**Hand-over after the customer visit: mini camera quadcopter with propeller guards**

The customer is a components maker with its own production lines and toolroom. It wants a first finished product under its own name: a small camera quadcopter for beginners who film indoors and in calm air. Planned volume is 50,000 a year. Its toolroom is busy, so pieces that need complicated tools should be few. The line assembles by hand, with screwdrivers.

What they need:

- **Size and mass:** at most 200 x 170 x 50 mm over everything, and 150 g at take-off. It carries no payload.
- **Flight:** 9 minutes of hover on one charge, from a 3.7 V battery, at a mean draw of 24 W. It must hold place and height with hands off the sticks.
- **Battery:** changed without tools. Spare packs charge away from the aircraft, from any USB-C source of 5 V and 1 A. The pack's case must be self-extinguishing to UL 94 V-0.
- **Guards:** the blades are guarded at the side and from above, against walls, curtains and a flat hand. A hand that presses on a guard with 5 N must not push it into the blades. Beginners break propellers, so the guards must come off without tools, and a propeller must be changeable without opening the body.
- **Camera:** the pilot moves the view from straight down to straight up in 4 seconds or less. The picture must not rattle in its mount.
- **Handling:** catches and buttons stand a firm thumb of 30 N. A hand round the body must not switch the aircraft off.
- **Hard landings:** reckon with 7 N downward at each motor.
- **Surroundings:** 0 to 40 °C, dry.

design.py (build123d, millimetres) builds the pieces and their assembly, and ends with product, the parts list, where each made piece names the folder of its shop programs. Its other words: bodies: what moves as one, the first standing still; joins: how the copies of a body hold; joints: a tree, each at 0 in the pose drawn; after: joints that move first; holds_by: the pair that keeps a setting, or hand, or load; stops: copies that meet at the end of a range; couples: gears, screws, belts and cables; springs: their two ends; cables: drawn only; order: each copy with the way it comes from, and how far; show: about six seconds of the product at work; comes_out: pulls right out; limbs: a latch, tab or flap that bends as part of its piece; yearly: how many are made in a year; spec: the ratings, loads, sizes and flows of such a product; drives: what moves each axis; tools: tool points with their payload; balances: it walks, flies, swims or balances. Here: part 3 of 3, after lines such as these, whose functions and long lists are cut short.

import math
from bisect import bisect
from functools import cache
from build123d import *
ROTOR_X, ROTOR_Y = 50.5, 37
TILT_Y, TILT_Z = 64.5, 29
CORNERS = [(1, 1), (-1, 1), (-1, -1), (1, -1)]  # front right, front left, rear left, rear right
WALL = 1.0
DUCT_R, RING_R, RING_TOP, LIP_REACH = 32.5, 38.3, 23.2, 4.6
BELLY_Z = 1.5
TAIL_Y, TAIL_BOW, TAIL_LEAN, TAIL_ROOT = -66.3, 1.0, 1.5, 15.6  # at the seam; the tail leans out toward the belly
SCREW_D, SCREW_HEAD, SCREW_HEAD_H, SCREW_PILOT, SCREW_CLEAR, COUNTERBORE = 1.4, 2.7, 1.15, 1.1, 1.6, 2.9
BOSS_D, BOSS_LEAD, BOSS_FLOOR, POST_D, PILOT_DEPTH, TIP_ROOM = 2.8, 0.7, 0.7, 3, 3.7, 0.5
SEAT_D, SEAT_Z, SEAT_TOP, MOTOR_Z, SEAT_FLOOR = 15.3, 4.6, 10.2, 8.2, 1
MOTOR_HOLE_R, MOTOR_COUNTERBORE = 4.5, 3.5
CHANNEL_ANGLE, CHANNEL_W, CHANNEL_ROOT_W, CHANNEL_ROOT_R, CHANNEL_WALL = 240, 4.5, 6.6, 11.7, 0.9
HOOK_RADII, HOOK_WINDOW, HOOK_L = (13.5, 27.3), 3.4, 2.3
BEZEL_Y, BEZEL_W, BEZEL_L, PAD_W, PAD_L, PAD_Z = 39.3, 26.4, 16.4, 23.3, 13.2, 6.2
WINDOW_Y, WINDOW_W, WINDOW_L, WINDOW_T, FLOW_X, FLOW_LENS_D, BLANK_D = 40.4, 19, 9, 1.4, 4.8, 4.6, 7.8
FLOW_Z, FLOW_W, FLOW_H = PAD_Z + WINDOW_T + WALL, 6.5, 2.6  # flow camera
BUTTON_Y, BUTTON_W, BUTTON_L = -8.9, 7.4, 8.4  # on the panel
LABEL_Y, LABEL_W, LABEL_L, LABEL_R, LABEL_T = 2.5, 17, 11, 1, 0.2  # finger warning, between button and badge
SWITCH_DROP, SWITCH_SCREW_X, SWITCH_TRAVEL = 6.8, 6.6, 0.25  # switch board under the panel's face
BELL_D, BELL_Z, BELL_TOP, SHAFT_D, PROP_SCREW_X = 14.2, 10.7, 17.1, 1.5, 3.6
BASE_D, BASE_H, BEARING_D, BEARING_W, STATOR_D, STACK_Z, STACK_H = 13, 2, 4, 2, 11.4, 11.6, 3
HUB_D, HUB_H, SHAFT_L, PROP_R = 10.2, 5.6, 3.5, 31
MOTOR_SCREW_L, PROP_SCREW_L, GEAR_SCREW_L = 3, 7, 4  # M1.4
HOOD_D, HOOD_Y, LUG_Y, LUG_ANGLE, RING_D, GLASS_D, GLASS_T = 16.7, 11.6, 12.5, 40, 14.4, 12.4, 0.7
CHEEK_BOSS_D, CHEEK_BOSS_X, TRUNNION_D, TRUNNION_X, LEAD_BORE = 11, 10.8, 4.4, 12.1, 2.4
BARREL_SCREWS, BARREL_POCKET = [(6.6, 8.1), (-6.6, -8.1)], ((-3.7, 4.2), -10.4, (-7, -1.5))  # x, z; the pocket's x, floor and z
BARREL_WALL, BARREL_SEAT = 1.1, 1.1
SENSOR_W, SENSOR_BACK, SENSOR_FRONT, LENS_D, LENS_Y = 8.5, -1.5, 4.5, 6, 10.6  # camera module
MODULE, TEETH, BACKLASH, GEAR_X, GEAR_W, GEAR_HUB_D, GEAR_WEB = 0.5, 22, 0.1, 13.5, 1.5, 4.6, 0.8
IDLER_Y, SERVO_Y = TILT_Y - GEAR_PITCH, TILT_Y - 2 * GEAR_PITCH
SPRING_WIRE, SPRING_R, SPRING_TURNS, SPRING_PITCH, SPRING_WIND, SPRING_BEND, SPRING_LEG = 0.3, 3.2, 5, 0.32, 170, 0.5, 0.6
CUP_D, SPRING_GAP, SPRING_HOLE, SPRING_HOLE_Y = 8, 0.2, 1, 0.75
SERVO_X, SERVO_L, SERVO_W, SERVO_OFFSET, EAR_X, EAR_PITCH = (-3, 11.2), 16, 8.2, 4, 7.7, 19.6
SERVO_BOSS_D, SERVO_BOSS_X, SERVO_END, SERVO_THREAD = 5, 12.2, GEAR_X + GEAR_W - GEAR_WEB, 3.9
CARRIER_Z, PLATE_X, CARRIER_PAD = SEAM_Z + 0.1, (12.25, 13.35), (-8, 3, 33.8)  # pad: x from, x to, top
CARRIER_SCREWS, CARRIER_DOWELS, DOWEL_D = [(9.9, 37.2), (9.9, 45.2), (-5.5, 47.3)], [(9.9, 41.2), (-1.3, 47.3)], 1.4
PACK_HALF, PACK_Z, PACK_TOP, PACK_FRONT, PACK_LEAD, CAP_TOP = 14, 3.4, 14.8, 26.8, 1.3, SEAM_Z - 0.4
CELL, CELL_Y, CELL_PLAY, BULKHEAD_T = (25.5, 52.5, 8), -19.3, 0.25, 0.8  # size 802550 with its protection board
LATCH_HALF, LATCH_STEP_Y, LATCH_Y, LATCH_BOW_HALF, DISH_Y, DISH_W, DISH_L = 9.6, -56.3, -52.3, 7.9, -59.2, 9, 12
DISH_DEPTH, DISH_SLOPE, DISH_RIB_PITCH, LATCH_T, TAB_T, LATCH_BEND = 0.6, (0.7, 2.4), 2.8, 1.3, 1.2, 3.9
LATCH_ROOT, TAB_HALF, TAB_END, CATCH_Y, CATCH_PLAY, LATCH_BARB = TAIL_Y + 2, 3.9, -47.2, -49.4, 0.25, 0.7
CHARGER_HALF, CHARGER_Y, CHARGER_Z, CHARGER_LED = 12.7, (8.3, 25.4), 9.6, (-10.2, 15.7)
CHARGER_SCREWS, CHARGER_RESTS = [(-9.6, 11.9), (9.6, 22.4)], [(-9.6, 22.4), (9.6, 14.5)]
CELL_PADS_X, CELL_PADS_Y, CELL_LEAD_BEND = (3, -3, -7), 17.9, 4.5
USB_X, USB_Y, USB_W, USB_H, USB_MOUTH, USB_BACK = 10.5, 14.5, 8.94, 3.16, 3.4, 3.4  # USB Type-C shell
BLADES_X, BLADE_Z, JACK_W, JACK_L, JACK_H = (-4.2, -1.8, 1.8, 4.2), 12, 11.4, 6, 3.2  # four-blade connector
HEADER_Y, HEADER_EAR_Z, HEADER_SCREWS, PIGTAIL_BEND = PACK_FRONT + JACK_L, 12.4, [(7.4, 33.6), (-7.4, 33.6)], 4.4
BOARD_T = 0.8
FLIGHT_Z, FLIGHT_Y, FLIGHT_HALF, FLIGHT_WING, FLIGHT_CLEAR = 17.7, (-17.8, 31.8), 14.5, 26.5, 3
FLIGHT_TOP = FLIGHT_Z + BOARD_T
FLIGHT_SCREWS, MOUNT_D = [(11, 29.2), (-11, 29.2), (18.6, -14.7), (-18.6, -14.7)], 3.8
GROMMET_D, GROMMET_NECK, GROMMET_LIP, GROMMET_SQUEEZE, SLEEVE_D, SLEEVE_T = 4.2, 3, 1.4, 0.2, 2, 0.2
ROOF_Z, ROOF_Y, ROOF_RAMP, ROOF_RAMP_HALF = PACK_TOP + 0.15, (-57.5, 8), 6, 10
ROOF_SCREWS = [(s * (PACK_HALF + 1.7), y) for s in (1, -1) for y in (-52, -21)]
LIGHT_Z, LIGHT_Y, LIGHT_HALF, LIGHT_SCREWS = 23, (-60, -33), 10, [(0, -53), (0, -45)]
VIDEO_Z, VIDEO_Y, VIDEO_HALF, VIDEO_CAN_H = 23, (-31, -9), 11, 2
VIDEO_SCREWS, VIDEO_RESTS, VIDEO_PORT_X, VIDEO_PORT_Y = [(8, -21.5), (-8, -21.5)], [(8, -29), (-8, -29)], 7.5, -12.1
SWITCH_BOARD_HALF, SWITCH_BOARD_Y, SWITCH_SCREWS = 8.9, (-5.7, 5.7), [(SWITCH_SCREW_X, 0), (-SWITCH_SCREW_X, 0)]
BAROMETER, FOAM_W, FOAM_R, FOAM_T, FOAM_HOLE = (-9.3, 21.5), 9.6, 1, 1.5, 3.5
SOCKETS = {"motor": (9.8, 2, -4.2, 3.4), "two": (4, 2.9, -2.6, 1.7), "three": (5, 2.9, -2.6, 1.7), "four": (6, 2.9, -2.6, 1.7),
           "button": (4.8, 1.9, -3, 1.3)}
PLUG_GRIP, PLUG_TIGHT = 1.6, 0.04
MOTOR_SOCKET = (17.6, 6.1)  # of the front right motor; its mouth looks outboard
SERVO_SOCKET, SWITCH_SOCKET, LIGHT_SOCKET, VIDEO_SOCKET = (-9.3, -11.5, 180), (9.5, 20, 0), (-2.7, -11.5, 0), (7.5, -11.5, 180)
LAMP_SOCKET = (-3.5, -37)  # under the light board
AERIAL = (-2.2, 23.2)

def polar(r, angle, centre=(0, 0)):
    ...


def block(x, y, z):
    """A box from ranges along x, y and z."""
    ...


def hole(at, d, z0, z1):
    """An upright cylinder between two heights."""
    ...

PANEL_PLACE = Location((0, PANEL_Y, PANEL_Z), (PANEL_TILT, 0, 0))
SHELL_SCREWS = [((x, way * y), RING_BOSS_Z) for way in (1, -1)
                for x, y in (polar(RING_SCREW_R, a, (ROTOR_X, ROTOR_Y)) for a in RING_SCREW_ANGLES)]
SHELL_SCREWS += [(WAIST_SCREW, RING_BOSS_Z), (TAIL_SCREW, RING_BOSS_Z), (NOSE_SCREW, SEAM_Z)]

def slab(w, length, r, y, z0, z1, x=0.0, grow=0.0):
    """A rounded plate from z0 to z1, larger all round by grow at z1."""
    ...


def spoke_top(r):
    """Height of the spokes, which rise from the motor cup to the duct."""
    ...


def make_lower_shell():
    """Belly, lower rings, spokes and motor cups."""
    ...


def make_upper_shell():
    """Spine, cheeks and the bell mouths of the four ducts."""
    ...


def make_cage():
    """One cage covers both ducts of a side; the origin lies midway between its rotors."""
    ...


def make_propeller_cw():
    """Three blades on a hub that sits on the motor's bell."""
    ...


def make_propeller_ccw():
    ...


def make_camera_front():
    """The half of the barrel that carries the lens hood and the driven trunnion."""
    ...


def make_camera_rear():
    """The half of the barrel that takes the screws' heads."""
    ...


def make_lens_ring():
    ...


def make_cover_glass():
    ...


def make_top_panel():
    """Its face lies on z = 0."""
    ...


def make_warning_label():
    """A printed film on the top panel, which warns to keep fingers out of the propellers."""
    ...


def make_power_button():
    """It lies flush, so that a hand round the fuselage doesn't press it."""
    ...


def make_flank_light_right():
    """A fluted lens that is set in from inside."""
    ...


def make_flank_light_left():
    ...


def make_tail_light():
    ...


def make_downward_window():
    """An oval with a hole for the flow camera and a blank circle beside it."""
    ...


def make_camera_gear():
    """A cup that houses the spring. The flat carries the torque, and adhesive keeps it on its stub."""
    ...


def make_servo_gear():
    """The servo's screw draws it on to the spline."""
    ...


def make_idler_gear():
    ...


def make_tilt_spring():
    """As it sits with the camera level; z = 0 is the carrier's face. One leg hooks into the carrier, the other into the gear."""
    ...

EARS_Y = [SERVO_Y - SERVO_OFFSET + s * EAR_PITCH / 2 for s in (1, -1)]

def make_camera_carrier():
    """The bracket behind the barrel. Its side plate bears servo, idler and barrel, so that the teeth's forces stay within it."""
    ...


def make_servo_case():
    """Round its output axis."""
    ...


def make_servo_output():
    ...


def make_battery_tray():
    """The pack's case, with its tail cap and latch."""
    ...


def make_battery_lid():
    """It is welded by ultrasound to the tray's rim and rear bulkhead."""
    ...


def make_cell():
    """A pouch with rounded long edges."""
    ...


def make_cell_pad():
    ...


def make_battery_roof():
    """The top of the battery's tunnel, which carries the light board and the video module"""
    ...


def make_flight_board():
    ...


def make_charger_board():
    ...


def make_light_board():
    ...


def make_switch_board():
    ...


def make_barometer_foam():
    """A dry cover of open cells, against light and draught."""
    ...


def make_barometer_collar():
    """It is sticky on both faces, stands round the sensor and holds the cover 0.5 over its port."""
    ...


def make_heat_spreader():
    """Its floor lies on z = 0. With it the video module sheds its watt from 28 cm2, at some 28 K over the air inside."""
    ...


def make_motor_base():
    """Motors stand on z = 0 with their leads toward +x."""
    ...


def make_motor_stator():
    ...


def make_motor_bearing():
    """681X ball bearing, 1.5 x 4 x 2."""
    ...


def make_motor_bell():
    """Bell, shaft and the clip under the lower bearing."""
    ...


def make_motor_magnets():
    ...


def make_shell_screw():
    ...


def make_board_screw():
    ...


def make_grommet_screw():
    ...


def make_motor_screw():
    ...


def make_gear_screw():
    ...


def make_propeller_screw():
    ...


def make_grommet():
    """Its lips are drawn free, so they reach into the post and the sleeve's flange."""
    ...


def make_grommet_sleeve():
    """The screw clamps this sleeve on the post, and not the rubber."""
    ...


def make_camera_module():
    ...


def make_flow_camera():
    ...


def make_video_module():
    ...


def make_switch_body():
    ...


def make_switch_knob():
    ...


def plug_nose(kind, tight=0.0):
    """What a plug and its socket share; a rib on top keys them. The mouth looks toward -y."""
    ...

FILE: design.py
def socket(kind):
    wide, high, mouth, back = SOCKETS[kind]
    with BuildPart() as housing:
        add(block((-wide / 2, wide / 2), (mouth, back), (0, high)))
        add(plug_nose(kind), mode=Mode.SUBTRACT)
    return housing.part


def plug(kind):
    wide, high, mouth, _ = SOCKETS[kind]
    with BuildPart() as housing:
        add([plug_nose(kind, PLUG_TIGHT), block((0.3 - wide / 2, wide / 2 - 0.3), (mouth - PLUG_GRIP, mouth), (0.2, high - 0.1))])
    return housing.part


def make_usb_socket():
    """USB Type-C receptacle: opening 8.34 x 2.56, 6.2 deep; its mouth looks toward -y."""
    with BuildPart() as usb:
        with BuildSketch(Plane((0, USB_BACK, USB_H / 2), x_dir=(1, 0, 0), z_dir=(0, -1, 0))):
            SlotOverall(USB_W, USB_H)
        extrude(amount=USB_BACK + USB_MOUTH)
        with BuildSketch(Plane((0, -USB_MOUTH, USB_H / 2), x_dir=(1, 0, 0), z_dir=(0, 1, 0))):
            SlotOverall(8.34, 2.56)
        extrude(amount=6.2, mode=Mode.SUBTRACT)
        add(block((-3.35, 3.35), (1.6 - USB_MOUTH, 6.3 - USB_MOUTH), (USB_H / 2 - 0.35, USB_H / 2 + 0.35)))
    return usb.part


def blades(play, room):
    """The header's pointed blades, or their slots with room behind the tips."""
    tip = PACK_FRONT - JACK_L + 1.2 - room
    rows = [(tip, -0.2), (tip + 0.8, 0), (PACK_FRONT + 1, 0)] if not play else [(tip, play), (PACK_FRONT - 0.5, play), (PACK_FRONT, 0.3)]
    section = lambda x, y, more: Wire.make_polygon([(x + sx * (0.3 + more), y, BLADE_Z + sz * (1 + more)) for sx, sz in CORNERS])
    return [Solid.make_loft([section(x, *row) for row in rows], ruled=True) for x in BLADES_X]


def make_battery_jack():
    with BuildPart() as jack:
        add(block((-JACK_W / 2, JACK_W / 2), (PACK_FRONT - JACK_L, PACK_FRONT), (CHARGER_Z + BOARD_T, CHARGER_Z + BOARD_T + JACK_H)))
        add(blades(0.02, 0.5), mode=Mode.SUBTRACT)
    return jack.part


def make_battery_blades():
    """The header is screwed to the shell by two ears."""
    with BuildPart() as header:
        add([block((-JACK_W / 2, JACK_W / 2), (PACK_FRONT + 0.4, HEADER_Y), (BLADE_Z - 1.8, BLADE_Z + 1.8)), *blades(0, 0),
             *[slab(4, 4.6, 1.2, y - 0.6, HEADER_EAR_Z, HEADER_EAR_Z + WALL, 0.96 * x) for x, y in HEADER_SCREWS]])
        add([hole(at, SCREW_CLEAR, HEADER_EAR_Z, HEADER_EAR_Z + WALL) for at in HEADER_SCREWS], mode=Mode.SUBTRACT)
    return header.part


# ---------------------------------------------------------------- where the pieces sit
FLIP = Rot(0, 180, 0)
ALONG_X, ALONG_Y = Rot(0, 90, 0), Rot(-90, 0, 0)  # turn +z to +x and to +y
ROTORS = [(sx * ROTOR_X, sy * ROTOR_Y) for sx, sy in CORNERS]
LEAD_ANGLES = [math.degrees(math.atan2(sy * polar(1, CHANNEL_ANGLE)[1], sx * polar(1, CHANNEL_ANGLE)[0])) for sx, sy in CORNERS]
MOTOR_PLACES = [Pos(*at, MOTOR_Z) * Rot(0, 0, angle) for at, angle in zip(ROTORS, LEAD_ANGLES)]
CAMERA_PLACE = Pos(0, TILT_Y, TILT_Z)
SERVO_PLACE = Pos(0, SERVO_Y, TILT_Z)
SPRING_PLACE = Pos(PLATE_X[1], TILT_Y, TILT_Z) * ALONG_X
SWITCH_PLACE = PANEL_PLACE * Pos(0, BUTTON_Y, -SWITCH_DROP)


def on_flight_board(x, y, angle):
    return Pos(x, y, FLIGHT_TOP) * Rot(0, 0, angle)


MOTOR_SOCKET_PLACES = [on_flight_board(sx * MOTOR_SOCKET[0], sy * MOTOR_SOCKET[1], 90 * sx) for sx, sy in CORNERS]
FOUR_WAY_PLACES = [on_flight_board(*VIDEO_SOCKET),
                   *[Pos(s * VIDEO_PORT_X, VIDEO_PORT_Y, VIDEO_Z + BOARD_T) * Rot(0, 0, 180) for s in (1, -1)]]
TWO_WAY_PLACES = [on_flight_board(*LIGHT_SOCKET), SWITCH_PLACE * Pos(0, 0, -BOARD_T) * FLIP,
                  Pos(*LAMP_SOCKET, LIGHT_Z) * Rot(0, 0, 180) * FLIP]
BOARD_SCREW_PLACES = {
    "roof": [Pos(*at, ROOF_Z + WALL) for at in ROOF_SCREWS],
    "header": [Pos(*at, HEADER_EAR_Z + WALL) for at in HEADER_SCREWS],
    "light": [Pos(*at, LIGHT_Z + BOARD_T) for at in LIGHT_SCREWS],
    "video": [Pos(*at, VIDEO_Z + BOARD_T) for at in VIDEO_SCREWS],
    "carrier": [Pos(*at, CARRIER_Z + WALL) for at in CARRIER_SCREWS],
    "servo": [Pos(EAR_X - 1, y, TILT_Z) * ALONG_X * FLIP for y in EARS_Y],
    "barrel": [CAMERA_PLACE * Pos(x, -BARREL_SEAT, z) * ALONG_Y * FLIP for x, z in BARREL_SCREWS],
    "switch": [SWITCH_PLACE * Pos(*at, -BOARD_T) * FLIP for at in SWITCH_SCREWS],
    "charger": [Pos(*at, CHARGER_Z + BOARD_T) for at in CHARGER_SCREWS],
}

if __name__ == "__main__":
    cage, propeller_cw, propeller_ccw, grommet = make_cage(), make_propeller_cw(), make_propeller_ccw(), make_grommet()
    base, stator, bearing = make_motor_base(), make_motor_stator(), make_motor_bearing()
    bell, magnets = make_motor_bell(), make_motor_magnets()
    shell_screw, board_screw, grommet_screw = make_shell_screw(), make_board_screw(), make_grommet_screw()
    motor_screw, propeller_screw, sleeve = make_motor_screw(), make_propeller_screw(), make_grommet_sleeve()
    motor_socket, motor_plug, small_socket, small_plug = socket("motor"), plug("motor"), socket("two"), plug("two")
    assembly = Compound(children=[
        Location() * make_lower_shell(),  # Lower shell-1
        Location() * make_upper_shell(),  # Upper shell-1
        *[Pos(s * ROTOR_X, 0, 0) * Rot(0, 0, 90 - 90 * s) * cage for s in (1, -1)],  # Cage
        *[place * base for place in MOTOR_PLACES],  # Motor base
        *[place * stator for place in MOTOR_PLACES],  # Motor stator
        *[place * Pos(0, 0, z) * bearing for place in MOTOR_PLACES for z in (0.6, BELL_TOP - MOTOR_Z - 1.7 - BEARING_W)],  # Motor bearing
        *[Pos(*at, MOTOR_Z) * bell for at in ROTORS],  # Motor bell
        *[Pos(*at, MOTOR_Z) * magnets for at in ROTORS],  # Motor magnets
        *[Pos(*at, BELL_TOP) * propeller_cw for at in ROTORS[0::2]],  # Propeller CW
        *[Pos(*at, BELL_TOP) * propeller_ccw for at in ROTORS[1::2]],  # Propeller CCW
        *[Pos(x + s * PROP_SCREW_X, y, BELL_TOP + HUB_H) * propeller_screw for x, y in ROTORS for s in (1, -1)],  # Propeller screw
        *[place * Pos(*polar(MOTOR_HOLE_R, 60 + 120 * k), -SEAT_FLOOR) * FLIP * motor_screw for place in MOTOR_PLACES for k in range(3)],  # Motor screw
        *[Pos(s * x, y, z - BOSS_FLOOR) * FLIP * shell_screw for s in (1, -1) for (x, y), z in SHELL_SCREWS],  # Shell screw
        *[place * board_screw for places in BOARD_SCREW_PLACES.values() for place in places],  # Board screw
        PANEL_PLACE * make_top_panel(),  # Top panel-1
        PANEL_PLACE * Pos(0, LABEL_Y, 0) * make_warning_label(),  # Warning label-1
        PANEL_PLACE * Pos(0, BUTTON_Y, 0) * make_power_button(),  # Power button-1
        SWITCH_PLACE * Pos(0, 0, -BOARD_T) * make_switch_board(),  # Switch board-1
        SWITCH_PLACE * Rot(0, 0, 90) * make_switch_body(),  # Switch body-1
        SWITCH_PLACE * make_switch_knob(),  # Switch knob-1
        Location() * make_flank_light_right(),  # Right flank light-1
        Location() * make_flank_light_left(),  # Left flank light-1
        Location() * make_tail_light(),  # Tail light-1
        Pos(0, WINDOW_Y, PAD_Z) * make_downward_window(),  # Downward window-1
        Pos(FLOW_X, WINDOW_Y, FLOW_Z) * make_flow_camera(),  # Flow camera-1
        CAMERA_PLACE * make_camera_front(),  # Camera front-1
        CAMERA_PLACE * make_camera_rear(),  # Camera rear-1
        CAMERA_PLACE * make_camera_module(),  # Camera module-1
        CAMERA_PLACE * Pos(0, HOOD_Y - 0.9, 0) * ALONG_Y * make_lens_ring(),  # Lens ring-1
        CAMERA_PLACE * Pos(0, HOOD_Y - 0.9, 0) * ALONG_Y * make_cover_glass(),  # Cover glass-1
        Location() * make_camera_carrier(),  # Camera carrier-1
        SERVO_PLACE * make_servo_case(),  # Servo case-1
        SERVO_PLACE * make_servo_output(),  # Servo output-1
        Pos(GEAR_X, SERVO_Y, TILT_Z) * ALONG_X * make_servo_gear(),  # Servo gear-1
        Pos(GEAR_X + GEAR_W, SERVO_Y, TILT_Z) * ALONG_X * make_gear_screw(),  # Gear screw-1
        Pos(GEAR_X, TILT_Y, TILT_Z) * ALONG_X * make_camera_gear(),  # Camera gear-1
        SPRING_PLACE * make_tilt_spring(),  # Tilt spring-1
        Pos(GEAR_X, IDLER_Y, TILT_Z) * ALONG_X * Rot(0, 0, 180 / TEETH) * make_idler_gear(),  # Idler gear-1
        Location() * make_battery_roof(),  # Battery roof-1
        Pos(0, 0, FLIGHT_Z) * make_flight_board(),  # Flight board-1
        *[Pos(*at, FLIGHT_Z) * grommet for at in FLIGHT_SCREWS],  # Grommet
        *[Pos(*at, FLIGHT_Z) * sleeve for at in FLIGHT_SCREWS],  # Grommet sleeve
        *[Pos(*at, FLIGHT_TOP + GROMMET_LIP + SLEEVE_T) * grommet_screw for at in FLIGHT_SCREWS],  # Grommet screw
        Pos(*BAROMETER, FLIGHT_TOP) * make_barometer_collar(),  # Barometer collar-1
        Pos(*BAROMETER, FLIGHT_TOP + FOAM_T) * make_barometer_foam(),  # Barometer foam-1
        Location() * make_battery_blades(),  # Battery blades-1
        *[place * motor_socket for place in MOTOR_SOCKET_PLACES],  # Motor socket
        *[place * motor_plug for place in MOTOR_SOCKET_PLACES],  # Motor plug
        *[place * small_socket for place in TWO_WAY_PLACES],  # Two-way socket
        *[place * small_plug for place in TWO_WAY_PLACES],  # Two-way plug
        on_flight_board(*SWITCH_SOCKET) * socket("button"),  # Button socket-1
        on_flight_board(*SWITCH_SOCKET) * plug("button"),  # Button plug-1
        on_flight_board(*SERVO_SOCKET) * socket("three"),  # Servo socket-1
        on_flight_board(*SERVO_SOCKET) * plug("three"),  # Servo plug-1
        FOUR_WAY_PLACES[0] * socket("four"),  # Video socket-1
        *[place * plug("four") for place in FOUR_WAY_PLACES],  # Video plug
        Pos(0, 0, LIGHT_Z) * make_light_board(),  # Light board-1
        Pos(0, 0, VIDEO_Z) * make_video_module(),  # Video module-1
        Pos(0, 0, VIDEO_Z + BOARD_T + VIDEO_CAN_H) * make_heat_spreader(),  # Heat spreader-1
        *[place * socket("four") for place in FOUR_WAY_PLACES[1:]],  # Module socket
        Location() * make_battery_tray(),  # Battery tray-1
        Location() * make_battery_lid(),  # Battery lid-1
        Pos(0, CELL_Y, PACK_Z + WALL) * make_cell(),  # Cell-1
        Pos(0, CELL_Y, PACK_Z + WALL + CELL[2]) * make_cell_pad(),  # Cell pad-1
        Pos(0, 0, CHARGER_Z) * make_charger_board(),  # Charger board-1
        Pos(USB_X, USB_Y, CHARGER_Z + BOARD_T) * Rot(0, 0, 90) * make_usb_socket(),  # USB socket-1
        Location() * make_battery_jack(),  # Battery jack-1
    ])


# ---------------------------------------------------------------- product
def copies(name, *numbers):
    return [f"{name}-{n}" for n in numbers]


def board_screws(key):
    keys = [k for k, places in BOARD_SCREW_PLACES.items() for _ in places]
    return [f"Board screw-{n + 1}" for n, k in enumerate(keys) if k == key]


def put(names, way=None, travel=20):
    """One step of the assembly."""
    step = {"put": [names] if isinstance(names, str) else names}
    return {**step, "from": list(way), "travel": travel} if way else step


def heading(place, local=(0, -1, 0)):
    """A direction of a placed piece, in the aircraft's frame."""
    return list((place * Pos(*local)).position - place.position)


def plug_end(place, kind, inward=False):
    """Where a lead meets its plug, and the way it runs there."""
    _, high, mouth, _ = SOCKETS[kind]
    return ["frame", list((place * Pos(0, mouth - PLUG_GRIP, high / 2)).position), heading(place, (0, 1 if inward else -1, 0))]


def lead(d, finish, *points):
    return {"d": d, "finish": finish, "through": list(points)}


def cores(d, colours, *points, across=None):
    """The cores of a flat lead, side by side: across its way in plan, or along the given direction."""
    def beside(point, shift):
        body, at, way = point
        return [body, list(Vector(at) + Vector(across or Vector(way).cross(Vector(UP))).normalized() * shift), way]
    return [lead(d, f"{colour} rubber", *[beside(point, (d + 0.05) * (k - (len(colours) - 1) / 2)) for point in points])
            for k, colour in enumerate(colours)]


def bend(body, start, way, to, radius):
    """Three points of a lead that turns through a right angle."""
    start, way, to = Vector(start), Vector(way), Vector(to)
    turns = [(math.sin(a), math.cos(a)) for a in (0, math.pi / 4, math.pi / 2)]
    return [[body, list(start + way * radius * sin + to * radius * (1 - cos)), list(way * cos + to * sin)] for sin, cos in turns]


def motor_leads(k):
    """From a motor's foot along its wide spoke, and up round the board's edge to its plug."""
    along, (sx, sy) = [*polar(1, LEAD_ANGLES[k]), spoke_top(1) - spoke_top(0)], CORNERS[k]
    trough = [["frame", [*polar(r, LEAD_ANGLES[k], ROTORS[k]), spoke_top(r) - 0.75], along]
              for r in (BASE_D / 2 - 1.3, *HOOK_RADII, DUCT_R + 1.2)]
    rise = ["frame", [sx * (FLIGHT_WING + 2.3), sy * MOTOR_SOCKET[1], FLIGHT_TOP], [-0.8 * sx, 0, 0.55]]
    return cores(0.8, ["black"] * 3, *trough, rise, plug_end(MOTOR_SOCKET_PLACES[k], "motor", True))


def pigtail(x):
    """From the battery header's back up in a loop, and down into the floating board."""
    r = (FLIGHT_TOP + PIGTAIL_BEND - BLADE_Z) / 2
    return lead(1.4, "red rubber" if x > 0 else "black rubber", *bend("frame", (x, HEADER_Y, BLADE_Z), FORE, UP, r)[:2],
                *bend("frame", (x, HEADER_Y + r, BLADE_Z + r), UP, AFT, r)[:2],
                *bend("frame", (x, HEADER_Y, BLADE_Z + 2 * r), AFT, DOWN, PIGTAIL_BEND))


def spring_tip(way):
    """The end of the leg in the carrier (-1) or in the gear (1)."""
    z = SPRING_GAP + (SPRING_TURNS * SPRING_PITCH if way > 0 else 0) + way * (SPRING_BEND + SPRING_LEG)
    return list((SPRING_PLACE * Pos(SPRING_R, way * SPRING_BEND, z)).position)


def tapped(places, top, depth):
    return [{"male": False, "d": SCREW_D, "pitch": 0.3, "from": [*at, top], "to": [*at, top + depth]} for at in places]


def machine_screw(name, length):
    return {"bought": f"JCIS 10-70 {name} M1.4 x {length}, with nylon locking patch", "material": "steel", "finish": "blackened steel",
            "grams": round(0.025 + 0.01 * length, 2),
            "threads": [{"male": True, "d": SCREW_D, "pitch": 0.3, "from": [0, 0, 0], "to": [0, 0, -length]}]}


def moulded(folder, material, finish):
    return {"folder": folder, "material": material, "finish": finish}


def connector(name, grams, finish="white plastic"):
    return {"bought": name, "material": "PA6", "finish": finish, "grams": grams}


GREY, BLACK, PALE, BLUE = "#c8c9ca plastic", "#151515 plastic", "#e2e2e2 plastic", "#35ccff plastic"
MOTOR = "brushless outrunner motor 1103, 9000 KV, 3.7 V, 3.4 A (4 A peak), 0.19 ohm, shaft 1.5, ball bearings, foot 3 x M1.4 on 9"
SERVO = "digital micro servo 2 g, 5 V, 180 deg, 0.02 N m, spline 3 x 15 teeth, with slip clutch 0.03 N m"
VIDEO = "Wi-Fi video module 720p, 2.4 GHz, 5 V 1 W, 22 x 22"
SWITCH = "tactile switch 6 x 6 x 4.3, surface mount, 3.4 N"
ROTOR_NAMES = ["front right rotor", "front left rotor", "rear left rotor", "rear right rotor"]
PROPELLERS = ["Propeller CW-1", "Propeller CCW-1", "Propeller CW-2", "Propeller CCW-2"]
UP, DOWN, RIGHT, LEFT, FORE, AFT = (0, 0, 1), (0, 0, -1), (1, 0, 0), (-1, 0, 0), (0, 1, 0), (0, -1, 0)
PANEL_UP, PANEL_DOWN = heading(PANEL_PLACE, UP), heading(PANEL_PLACE, DOWN)
FOUR = (1, 2, 3, 4)


def spin(turns):
    """Diagonal rotors turn alike."""
    return {name: (-360 if k % 2 == 0 else 360) * turns for k, name in enumerate(ROTOR_NAMES)}


product = {
    "name": "Mini camera quadcopter with propeller guards",
    "yearly": 50000,
    "pieces": {
        "Lower shell": moulded("lower_shell", "ABS", GREY),
        "Upper shell": moulded("upper_shell", "ABS", GREY),
        "Cage": moulded("cage", "PA6-GF30", GREY),
        "Propeller CW": moulded("propeller_cw", "PA6", PALE),
        "Propeller CCW": moulded("propeller_ccw", "PA6", PALE),
        "Top panel": moulded("top_panel", "ABS", GREY),
        "Power button": moulded("power_button", "ABS", GREY),
        "Right flank light": moulded("flank_light_right", "PC", BLUE),
        "Left flank light": moulded("flank_light_left", "PC", BLUE),
        "Tail light": moulded("tail_light", "PC", BLUE),
        "Downward window": moulded("downward_window", "PC", BLACK),
        "Camera front": moulded("camera_front", "ABS", BLACK),
        "Camera rear": moulded("camera_rear", "ABS", BLACK),
        "Lens ring": moulded("lens_ring", "ABS", PALE),
        "Camera carrier": moulded("camera_carrier", "ABS", BLACK),
        "Servo gear": moulded("servo_gear", "PA6", "white plastic"),
        "Camera gear": moulded("camera_gear", "PA6", "white plastic"),
        "Idler gear": moulded("idler_gear", "acetal (POM)", "white plastic"),
        "Tilt spring": {"folder": "tilt_spring", "material": "spring steel", "finish": "steel"},
        "Heat spreader": {"folder": "heat_spreader", "material": "aluminium 1050-H14", "finish": "black anodised"},
        "Battery roof": moulded("battery_roof", "ABS", GREY),
        "Battery tray": moulded("battery_tray", "PC-ABS V0", GREY),
        "Battery lid": moulded("battery_lid", "PC-ABS V0", GREY),
        "Cell pad": {"folder": "cell_pad", "material": "foam", "finish": "black foam"},
        "Barometer foam": {"folder": "barometer_foam", "material": "foam", "finish": "black foam"},
        "Barometer collar": {"folder": "barometer_collar", "material": "foam", "finish": "black foam"},
        "Flight board": {"folder": "flight_board", "material": "FR4", "finish": "black plastic"},
        "Charger board": {"folder": "charger_board", "material": "FR4", "finish": "green plastic"},
        "Light board": {"folder": "light_board", "material": "FR4", "finish": "green plastic"},
        "Switch board": {"folder": "switch_board", "material": "FR4", "finish": "green plastic"},
        "Motor base": {"bought": MOTOR, "material": "aluminium", "finish": "black anodised", "grams": 0.6,
                       "threads": tapped([polar(MOTOR_HOLE_R, 60 + 120 * k) for k in range(3)], 0, BASE_H)},
        "Motor stator": {"bought": MOTOR, "material": "copper on silicon steel", "finish": "copper", "grams": 1.3},
        "Motor bearing": {"bought": MOTOR, "material": "steel", "finish": "steel", "grams": 0.1},
        "Motor bell": {"bought": MOTOR, "material": "aluminium and steel", "finish": "aluminium", "grams": 1.1,
                       "threads": tapped([(s * PROP_SCREW_X, 0) for s in (1, -1)], BELL_TOP - MOTOR_Z, -1.6)},
        "Motor magnets": {"bought": MOTOR, "material": "NdFeB", "finish": "nickel", "grams": 0.6},
        "Servo case": {"bought": SERVO, "material": "ABS", "finish": "black plastic", "grams": 2},
        "Servo output": {"bought": SERVO, "material": "acetal (POM)", "finish": "white plastic", "grams": 0.1,
                         "threads": [{"male": False, "d": SCREW_D, "pitch": 0.3, "from": [SERVO_END, 0, 0],
                                      "to": [SERVO_END - SERVO_THREAD, 0, 0]}]},
        "Switch body": {"bought": SWITCH, "material": "PA6", "finish": "black plastic", "grams": 0.25},
        "Switch knob": {"bought": SWITCH, "material": "acetal (POM)", "finish": "grey plastic", "grams": 0.025},
        "Camera module": {"bought": "camera module 2 MP, 60 deg, 8.5 x 8.5, 3.3 V 0.3 W, with lead", "material": "PC",
                          "finish": "#23262e plastic", "grams": 0.8},
        "Flow camera": {"bought": "optical flow camera module 6.5 x 6.5, 3.3 V 0.1 W, with flex", "material": "PC",
                        "finish": "#39404d plastic", "grams": 0.3},
        "Video module": {"bought": VIDEO, "material": "FR4", "finish": "blue plastic", "grams": 1.9},
        "Module socket": connector(VIDEO, 0.07),
        "Cover glass": {"bought": "cover glass 12.4 x 0.7", "material": "glass", "finish": "clear", "grams": 0.2},
        "Warning label": {"bought": "self-adhesive polyester label 17 x 11 x 0.2, printed: Keep fingers out of the propellers",
                          "material": "PET", "finish": "#f4c430 plastic", "grams": 0.05},
        "Cell": {"bought": "lithium polymer pouch cell 802550, 3.7 V, 1000 mAh, 20 C, with 25 A protection and 100k thermistor",
                 "material": "aluminium foil", "finish": "aluminium", "grams": 19},
        "USB socket": {"bought": "USB Type-C receptacle, 6 pins, 5 V 3 A", "material": "stainless steel", "finish": "nickel", "grams": 0.5},
        "Battery jack": connector("battery socket, 4 blades, 20 A", 0.5, "black plastic"),
        "Battery blades": connector("battery header, 4 blades, 20 A, with ears and four 22 AWG silicone leads", 1.2, "black plastic"),
        "Motor socket": connector("Molex Pico-Lock 2.0 205338 socket, 3 ways, 6.5 A", 0.16, "black plastic"),
        "Motor plug": connector("Molex Pico-Lock 2.0 205341 plug, 3 ways, 6.5 A (4 A on 26 AWG)", 0.1, "black plastic"),
        "Two-way socket": connector("JST SH socket, 2 ways, 1 A", 0.05),
        "Two-way plug": connector("JST SH plug, 2 ways, 1 A", 0.03),
        "Button socket": connector("JST SHL SM02B-SHLS-TF socket, 2 ways, 1 A", 0.05),
        "Button plug": connector("JST SHL SHLP-02V-S-B plug, 2 ways, 1 A", 0.03),
        "Servo socket": connector("JST SH socket, 3 ways, 1 A", 0.06),
        "Servo plug": connector("JST SH plug, 3 ways, 1 A", 0.04),
        "Video socket": connector("JST SH socket, 4 ways, 1 A", 0.07),
        "Video plug": connector("JST SH plug, 4 ways, 1 A", 0.05),
        "Grommet": {"bought": "silicone gel damping grommet M2, 1.3 N/mm, neck 3, for 0.8 boards", "material": "silicone",
                    "finish": "blue rubber", "grams": 0.04},
        "Grommet sleeve": {"bought": "brass eyelet 2 x 1.6 x 3.8, flange 4", "material": "brass", "finish": "brass", "grams": 0.05},
        "Shell screw": {"bought": "TAPPING 1.4x3.5", "finish": "blackened steel"},
        "Board screw": {"bought": "TAPPING 1.4x4", "finish": "blackened steel"},
        "Grommet screw": {"bought": "TAPPING 1.4x6.5", "finish": "blackened steel"},
        "Motor screw": machine_screw("pan head screw", MOTOR_SCREW_L),
        "Gear screw": machine_screw("pan head screw", GEAR_SCREW_L),
        "Propeller screw": machine_screw("pan head screw", PROP_SCREW_L),
    },

    "bodies": {
        "frame": ["Lower shell-1", "Upper shell-1"],
        **{name: [f"Motor bell-{k + 1}", f"Motor magnets-{k + 1}", PROPELLERS[k], *copies("Propeller screw", 2 * k + 1, 2 * k + 2)]
           for k, name in enumerate(ROTOR_NAMES)},
        "camera": ["Camera front-1", "Camera rear-1", "Camera module-1", "Lens ring-1", "Cover glass-1", "Camera gear-1",
                   *board_screws("barrel")],
        "idler": ["Idler gear-1"],
        "servo shaft": ["Servo output-1", "Servo gear-1", "Gear screw-1"],
        "button": ["Power button-1", "Switch knob-1"],
        "battery": ["Battery tray-1", "Battery lid-1", "Cell-1", "Cell pad-1", "Charger board-1", "USB socket-1", "Battery jack-1",
                    *board_screws("charger")],
    },
    "joins": [
        *[[f"Cage-{n}", "Upper shell-1", "snap"] for n in (1, 2)],
        *[[name, "Upper shell-1", "glue"] for name in ("Top panel-1", "Right flank light-1", "Left flank light-1", "Tail light-1")],
        *[[name, "Lower shell-1", "glue"] for name in ("Downward window-1", "Flow camera-1")],
        *[[name, "Camera front-1", "glue"] for name in ("Lens ring-1", "Cover glass-1", "Camera module-1", "Camera gear-1")],
        ["Battery lid-1", "Battery tray-1", "weld"],  # by ultrasound
        ["Cell-1", "Battery tray-1", "glue"], ["Cell pad-1", "Cell-1", "glue"],  # cell and foam pads stick by adhesive tape
        ["Barometer collar-1", "Flight board-1", "glue"], ["Barometer foam-1", "Barometer collar-1", "glue"],
        ["Heat spreader-1", "Video module-1", "glue"],  # by thermally conductive adhesive
        ["Warning label-1", "Top panel-1", "glue"],  # by its own adhesive
        *[[name, "Flight board-1", "solder"]
          for name in ("Servo socket-1", "Video socket-1", *copies("Motor socket", *FOUR), "Button socket-1", "Two-way socket-1")],
        ["Two-way socket-2", "Switch board-1", "solder"], ["Switch body-1", "Switch board-1", "solder"],
        ["Two-way socket-3", "Light board-1", "solder"],
        ["USB socket-1", "Charger board-1", "solder"], ["Battery jack-1", "Charger board-1", "solder"],
        *[[f"{kind} plug-{n}", f"{kind} socket-{n}", "press"]
          for kind, numbers in (("Motor", FOUR), ("Two-way", [1, 2, 3]), ("Button", [1]), ("Servo", [1]), ("Video", [1])) for n in numbers],
        *[[f"Video plug-{n + 1}", f"Module socket-{n}", "press"] for n in (1, 2)],
    ],
    "joints": [
        *[{"name": name, "type": "hinge", "on": "frame", "moves": name, "at": [*at, BELL_TOP], "axis": UP}
          for name, at in zip(ROTOR_NAMES, ROTORS)],
        # The trunnions' seats, the idler's pin and the teeth are greased at assembly
        {"name": "tilt", "type": "hinge", "on": "frame", "moves": "camera", "at": [0, TILT_Y, TILT_Z], "axis": RIGHT, "range": [-90, 90]},
        {"name": "idler", "type": "hinge", "on": "frame", "moves": "idler", "at": [GEAR_X, IDLER_Y, TILT_Z], "axis": RIGHT},
        {"name": "servo shaft", "type": "hinge", "on": "frame", "moves": "servo shaft", "at": [GEAR_X, SERVO_Y, TILT_Z], "axis": RIGHT},
        # Switching on or off takes a press of two seconds, and is locked while the motors run.
        # The switch's own dome returns knob and button; the button lies on the knob and is not fixed to it
        {"name": "button", "type": "slide", "on": "frame", "moves": "button", "at": list(SWITCH_PLACE.position), "axis": PANEL_DOWN,
         "range": [0, SWITCH_TRAVEL], "holds_by": ["Switch knob-1", "Switch body-1"]},
        {"name": "battery", "type": "slide", "on": "frame", "moves": "battery", "at": [0, TAIL_Y, PACK_Z], "axis": AFT,
         "range": [0, PACK_FRONT - TAIL_Y + 3], "comes_out": True, "after": {"latch": LATCH_BEND}},
    ],
    "limbs": [{"name": "latch", "of": "Battery tray-1",
               "box": [[-LATCH_HALF - 0.1, LATCH_ROOT, BELLY_Z - 0.5], [LATCH_HALF + 0.1, TAB_END + 0.2, PACK_Z + TAB_T + 0.1]],
               "at": [0, LATCH_ROOT, BELLY_Z + LATCH_T / 2], "axis": RIGHT, "range": [0, LATCH_BEND]}],
    "stops": [{"joint": "button", "at": SWITCH_TRAVEL, "between": ["Switch knob-1", "Switch body-1"]},
              {"joint": "battery", "at": 0, "between": ["Battery tray-1", "Lower shell-1"]},
              {"joint": "latch", "at": LATCH_BEND, "between": ["latch", "Battery lid-1"]}],
    "couples": [{"follows": "idler", "drive": "tilt", "ratio": -1, "between": ["Idler gear-1", "Camera gear-1"]},
                {"follows": "servo shaft", "drive": "idler", "ratio": -1, "between": ["Servo gear-1", "Idler gear-1"]}],
    "springs": [{"copy": "Tilt spring-1", "from": ["frame", spring_tip(-1)], "to": ["camera", spring_tip(1)]}],
    # A motor gives 1.06 mN m an ampere, behind 0.07 ohm of bridge and shunt and 0.04 ohm of cell, protection and switch that all share.
    # Hover: 14,800 rpm, 2.4 mN m, 2.5 A, 32 g a rotor. Full, with the cell at 3.7 V: 18,500 rpm, 3.8 mN m, 3.8 A, 49 g; at 3.5 V, 46 g
    "drives": [*[{"joint": name, "by": [f"Motor stator-{k + 1}", f"Motor bell-{k + 1}"], "rated": 0.0033, "peak": 0.0038, "speed": 111000,
                  "brake": False} for k, name in enumerate(ROTOR_NAMES)],
               {"joint": "tilt", "by": ["Servo case-1", "Servo output-1"], "rated": 0.008, "peak": 0.018, "speed": 60, "brake": False}],
    "tools": [{"on": "Camera front-1", "at": [0, TILT_Y + HOOD_Y, TILT_Z], "payload_kg": 0}],
    "balances": True,
    # Rails: VBAT, 3.7 V, 7 A in hover and 17 A at most, from the cell (protected at 25 A) through the charger board, the blade
    #   connector and its four leads to the flight board's power switch; VSW, the same behind that switch, for the motors;
    #   5 V, 0.7 A, from a step-up converter on VSW, down to 2.5 V; 3.0 V, 0.15 A, from a regulator on 5 V;
    #   VBUS, 5 V, 1 A, from the USB-C socket to the charger.
    # Each motor: three half bridges (5 A steady, 20 A in pulses), a shunt and a controller without sensor on the flight board, by three
    #   26 AWG cores in its spoke. The controller holds the current to 4 A (3.3 A rms in each core and contact, 2.3 A in each
    #   transistor) and stops a blocked rotor within 0.2 s.
    # Tilt servo: 5 V and a timer output, by a three-core lead. Lights: 5 V and a transistor, by a two-core lead.
    # Nose camera: video module, by a round lead through the hollow trunnion. Flow camera: video module, by a flex.
    # Video module: 5 V and a serial port, by a four-core lead. Inertial sensor, barometer and receiver sit on the flight board.
    # The power button works the power switch by a two-core lead, whose loop lets the upper shell be held 80 higher; with that switch
    #   open, motors and servo have no supply. Receiver and video module each have a wire aerial, which ends free in the spine.
    "cables": [
        *[core for k in range(4) for core in motor_leads(k)],
        *[pigtail(x) for x in BLADES_X],
        *cores(0.6, ["brown", "red", "orange"], plug_end(on_flight_board(*SERVO_SOCKET), "three"), ["frame", [-11.5, 3, 22], [-0.2, 1, 0.2]],
               ["frame", [-10, 18, 24], FORE], ["frame", [-11, 28, 25.5], [0, 1, 0.4]], ["frame", [SERVO_X[0], SERVO_Y - 7, TILT_Z], RIGHT]),
        *cores(0.6, ["red", "black"], plug_end(TWO_WAY_PLACES[1], "two"), ["frame", [-5, 15, 33.5], LEFT],
               ["frame", [-11.3, 21, 35], [-0.1, 1, 0.1]], ["frame", [-12, 40, 36], FORE], ["frame", [-9, 44, 34.5], [1, 0, -0.5]],
               ["frame", [-6, 39, 33], AFT], ["frame", [-6, 20, 28], [0.1, -1, -0.1]], ["frame", [3, 7, 27.5], RIGHT],
               ["frame", [9, 8, 23], [0.3, 0.6, -0.75]], plug_end(on_flight_board(*SWITCH_SOCKET), "button", True)),
        *cores(0.6, ["red", "black"], plug_end(TWO_WAY_PLACES[0], "two"), ["frame", [0.5, -19.5, 20], RIGHT], ["frame", [4.3, -23, 20], AFT],
               ["frame", [0, -27.5, 20.5], LEFT], plug_end(TWO_WAY_PLACES[2], "two", True)),
        *cores(0.6, ["red", "black", "white", "yellow"], plug_end(on_flight_board(*VIDEO_SOCKET), "four"),
               *bend("frame", (VIDEO_SOCKET[0], -5, FLIGHT_TOP + 1.45), FORE, UP, 2.65)[:2],
               *bend("frame", (VIDEO_SOCKET[0], -2.35, FLIGHT_TOP + 4.1), UP, AFT, 2.65), plug_end(FOUR_WAY_PLACES[1], "four", True),
               across=RIGHT),
        lead(1.1, "black rubber", ["camera", [-SENSOR_W / 2, TILT_Y, TILT_Z], LEFT],
             *bend("frame", (-CHEEK_BOSS_X, TILT_Y, TILT_Z), LEFT, AFT, 3.8), ["frame", [-14, 49, TILT_Z], [0.15, -1, 0]],
             ["frame", [-12.5, 28, 31], AFT], ["frame", [-10.5, 6, 27], [0.15, -1, -0.15]], plug_end(FOUR_WAY_PLACES[2], "four", True)),
        lead(0.3, "orange plastic", ["frame", [FLOW_X, WINDOW_Y + 1.5, FLOW_Z + FLOW_H], UP], ["frame", [3, 41, 20], [-0.1, -0.3, 1]],
             ["frame", [1.5, 34, 24.2], AFT], ["frame", [1, 28, 24.2], AFT], ["frame", [0, 10, 24.5], AFT],
             ["frame", [0, VIDEO_Y[1] - 0.5, VIDEO_Z + BOARD_T + 0.9], AFT]),
        lead(0.6, "grey rubber", ["frame", [*AERIAL, FLIGHT_TOP], UP], ["frame", [AERIAL[0], 22, 24], [0, -0.5, 1]],
             ["frame", [3, 14, 33], [0.6, -0.6, 0.7]], ["frame", [8, 8, 37], [0.6, -0.8, 0.2]]),
        lead(0.8, "grey rubber", ["frame", [-7.5, VIDEO_Y[0] + 5, VIDEO_Z + BOARD_T], UP], ["frame", [-7.3, VIDEO_Y[0] + 1.6, 27], AFT],
             ["frame", [-6.5, -41, 27], AFT], ["frame", [-3, -57, 27], AFT]),
        *[lead(d, finish, ["battery", [x, CELL_Y + CELL[1] / 2, CHARGER_Z - CELL_LEAD_BEND], FORE],
               *bend("battery", (x, CELL_PADS_Y - CELL_LEAD_BEND, CHARGER_Z - CELL_LEAD_BEND), FORE, UP, CELL_LEAD_BEND))
          for x, d, finish in zip(CELL_PADS_X, (1.3, 1.3, 0.6), ("red rubber", "black rubber", "white rubber"))],
    ],
    "order": [
        put("Lower shell-1"), put("Downward window-1", DOWN, 10), put("Flow camera-1", UP, 25),
        *[put([f"Motor {part}-{n}" for part in ("base", "stator", "bell", "magnets")] + copies("Motor bearing", 2 * n - 1, 2 * n), UP, 25)
          for n in FOUR],
        put(copies("Motor screw", *range(1, 13)), DOWN, 10),
        put("Battery roof-1", UP), put(board_screws("roof"), UP),
        {"group": "flight", "steps": [
            put("Flight board-1"),
            put([*copies("Motor socket", *FOUR), "Servo socket-1", "Video socket-1", "Button socket-1", "Two-way socket-1"], UP, 10),
            put("Barometer collar-1", UP, 10), put("Barometer foam-1", UP, 10),
            put(copies("Grommet", *FOUR), UP, 10), put(copies("Grommet sleeve", *FOUR), UP, 10)]},
        # The battery header hangs on the board by its leads, and comes with it
        put("Battery blades-1", UP, 25), put("@flight", UP, 25), put(copies("Grommet screw", *FOUR) + board_screws("header"), UP),
        *[{"put": copies("Motor plug", *numbers), "path": [[7 * s, 0, 0], [0, 0, 15]]} for s, numbers in ((1, (1, 4)), (-1, (2, 3)))],
        {"group": "lights", "steps": [put("Light board-1"), put("Two-way socket-3", DOWN, 10), put("Two-way plug-3", FORE, 6)]},
        put("@lights", UP), put(board_screws("light"), UP), put("Two-way plug-1", AFT, 4),
        {"group": "barrel", "steps": [
            put("Camera front-1"), put("Camera module-1", AFT), put("Camera rear-1", AFT), put(board_screws("barrel"), AFT),
            put("Lens ring-1", FORE, 6), put("Cover glass-1", FORE, 6)]},
        # The gear is hooked on the spring and turned until its flat meets the stub's; the idler then holds the spring wound
        {"group": "nose", "steps": [
            put("Camera carrier-1"), put("@barrel", LEFT, 8), put("Tilt spring-1", RIGHT, 8), put("Camera gear-1", RIGHT, 8)]},
        put("@nose", UP, 25), put(board_screws("carrier"), UP),
        put(["Servo case-1", "Servo output-1"], LEFT, 15), put(board_screws("servo"), LEFT),
        put("Servo gear-1", RIGHT, 8), put("Gear screw-1", RIGHT, 8), put("Idler gear-1", RIGHT, 8),
        put(["Servo plug-1", "Video plug-1"], FORE, 4),
        put(["Video module-1", *copies("Module socket", 1, 2)], UP), put(board_screws("video"), UP),
        # The short serial lead goes in first, so that the camera's plug finds only its own port free
        put("Video plug-2", FORE, 4), put("Video plug-3", FORE, 4), put("Heat spreader-1", UP),
        {"group": "switch", "steps": [
            put("Switch board-1"), put(["Switch body-1", "Switch knob-1"], PANEL_UP, 8), put("Two-way socket-2", PANEL_DOWN, 8),
            put("Two-way plug-2", heading(PANEL_PLACE), 6)]},
        {"group": "panel", "steps": [
            put("Top panel-1"), put("Warning label-1", PANEL_UP, 10), put("Power button-1", PANEL_DOWN, 10),
            put("@switch", PANEL_DOWN, 10),
            put(board_screws("switch"), PANEL_DOWN, 10)]},
        {"group": "top", "steps": [
            put("Upper shell-1"),
            {"put": ["Right flank light-1"], "path": [[-6, 0, 0], [0, 0, -20]]},
            {"put": ["Left flank light-1"], "path": [[6, 0, 0], [0, 0, -20]]},
            put("Tail light-1", DOWN, 15), put("@panel", PANEL_UP, 15)]},
        # The button's lead hangs from the upper shell, and is plugged in while that is held up
        put("Button plug-1", AFT, 4), put("@top", UP, 30), put(copies("Shell screw", *range(1, 19)), DOWN),
        put(PROPELLERS, UP), put(copies("Propeller screw", *range(1, 9)), UP), put(copies("Cage", 1, 2), UP, 25),
        # The pack comes soldered and welded from the battery maker
        {"group": "charger", "steps": [put("Charger board-1"), put(["USB socket-1", "Battery jack-1"], UP, 8)]},
        {"group": "pack", "steps": [
            put("Battery tray-1"), put("Cell-1", UP), put("@charger", UP, 15), put(board_screws("charger"), UP),
            put("Cell pad-1", UP, 10), put("Battery lid-1", UP, 10)]},
        put("@pack", AFT, PACK_FRONT - TAIL_Y + 3),
    ],
    "show": [
        {"move": {"button": SWITCH_TRAVEL}, "seconds": 0.3}, {"light": True, "seconds": 0.2}, {"move": {"button": 0}, "seconds": 0.2},
        {"move": {**spin(3), "tilt": -90}, "seconds": 1.5, "steady": True},
        {"move": {**spin(9), "tilt": 90}, "seconds": 3, "steady": True},
        {"move": {**spin(12), "tilt": 0}, "seconds": 1.5, "steady": True},
    ],
    "spec": {"size": [180, 153, None], "grams": 121, "volts": 3.7, "watts": 24, "run_hours": 0.15,
             # A motor's full thrust, its weight in a hard landing, and a firm thumb
             "loads": [{"on": "Motor base-1", "newtons": 0.5, "way": UP}, {"on": "Motor base-3", "newtons": 7, "way": DOWN},
                       {"joint": "latch", "newtons": 30}, {"joint": "button", "newtons": 30}]},
}
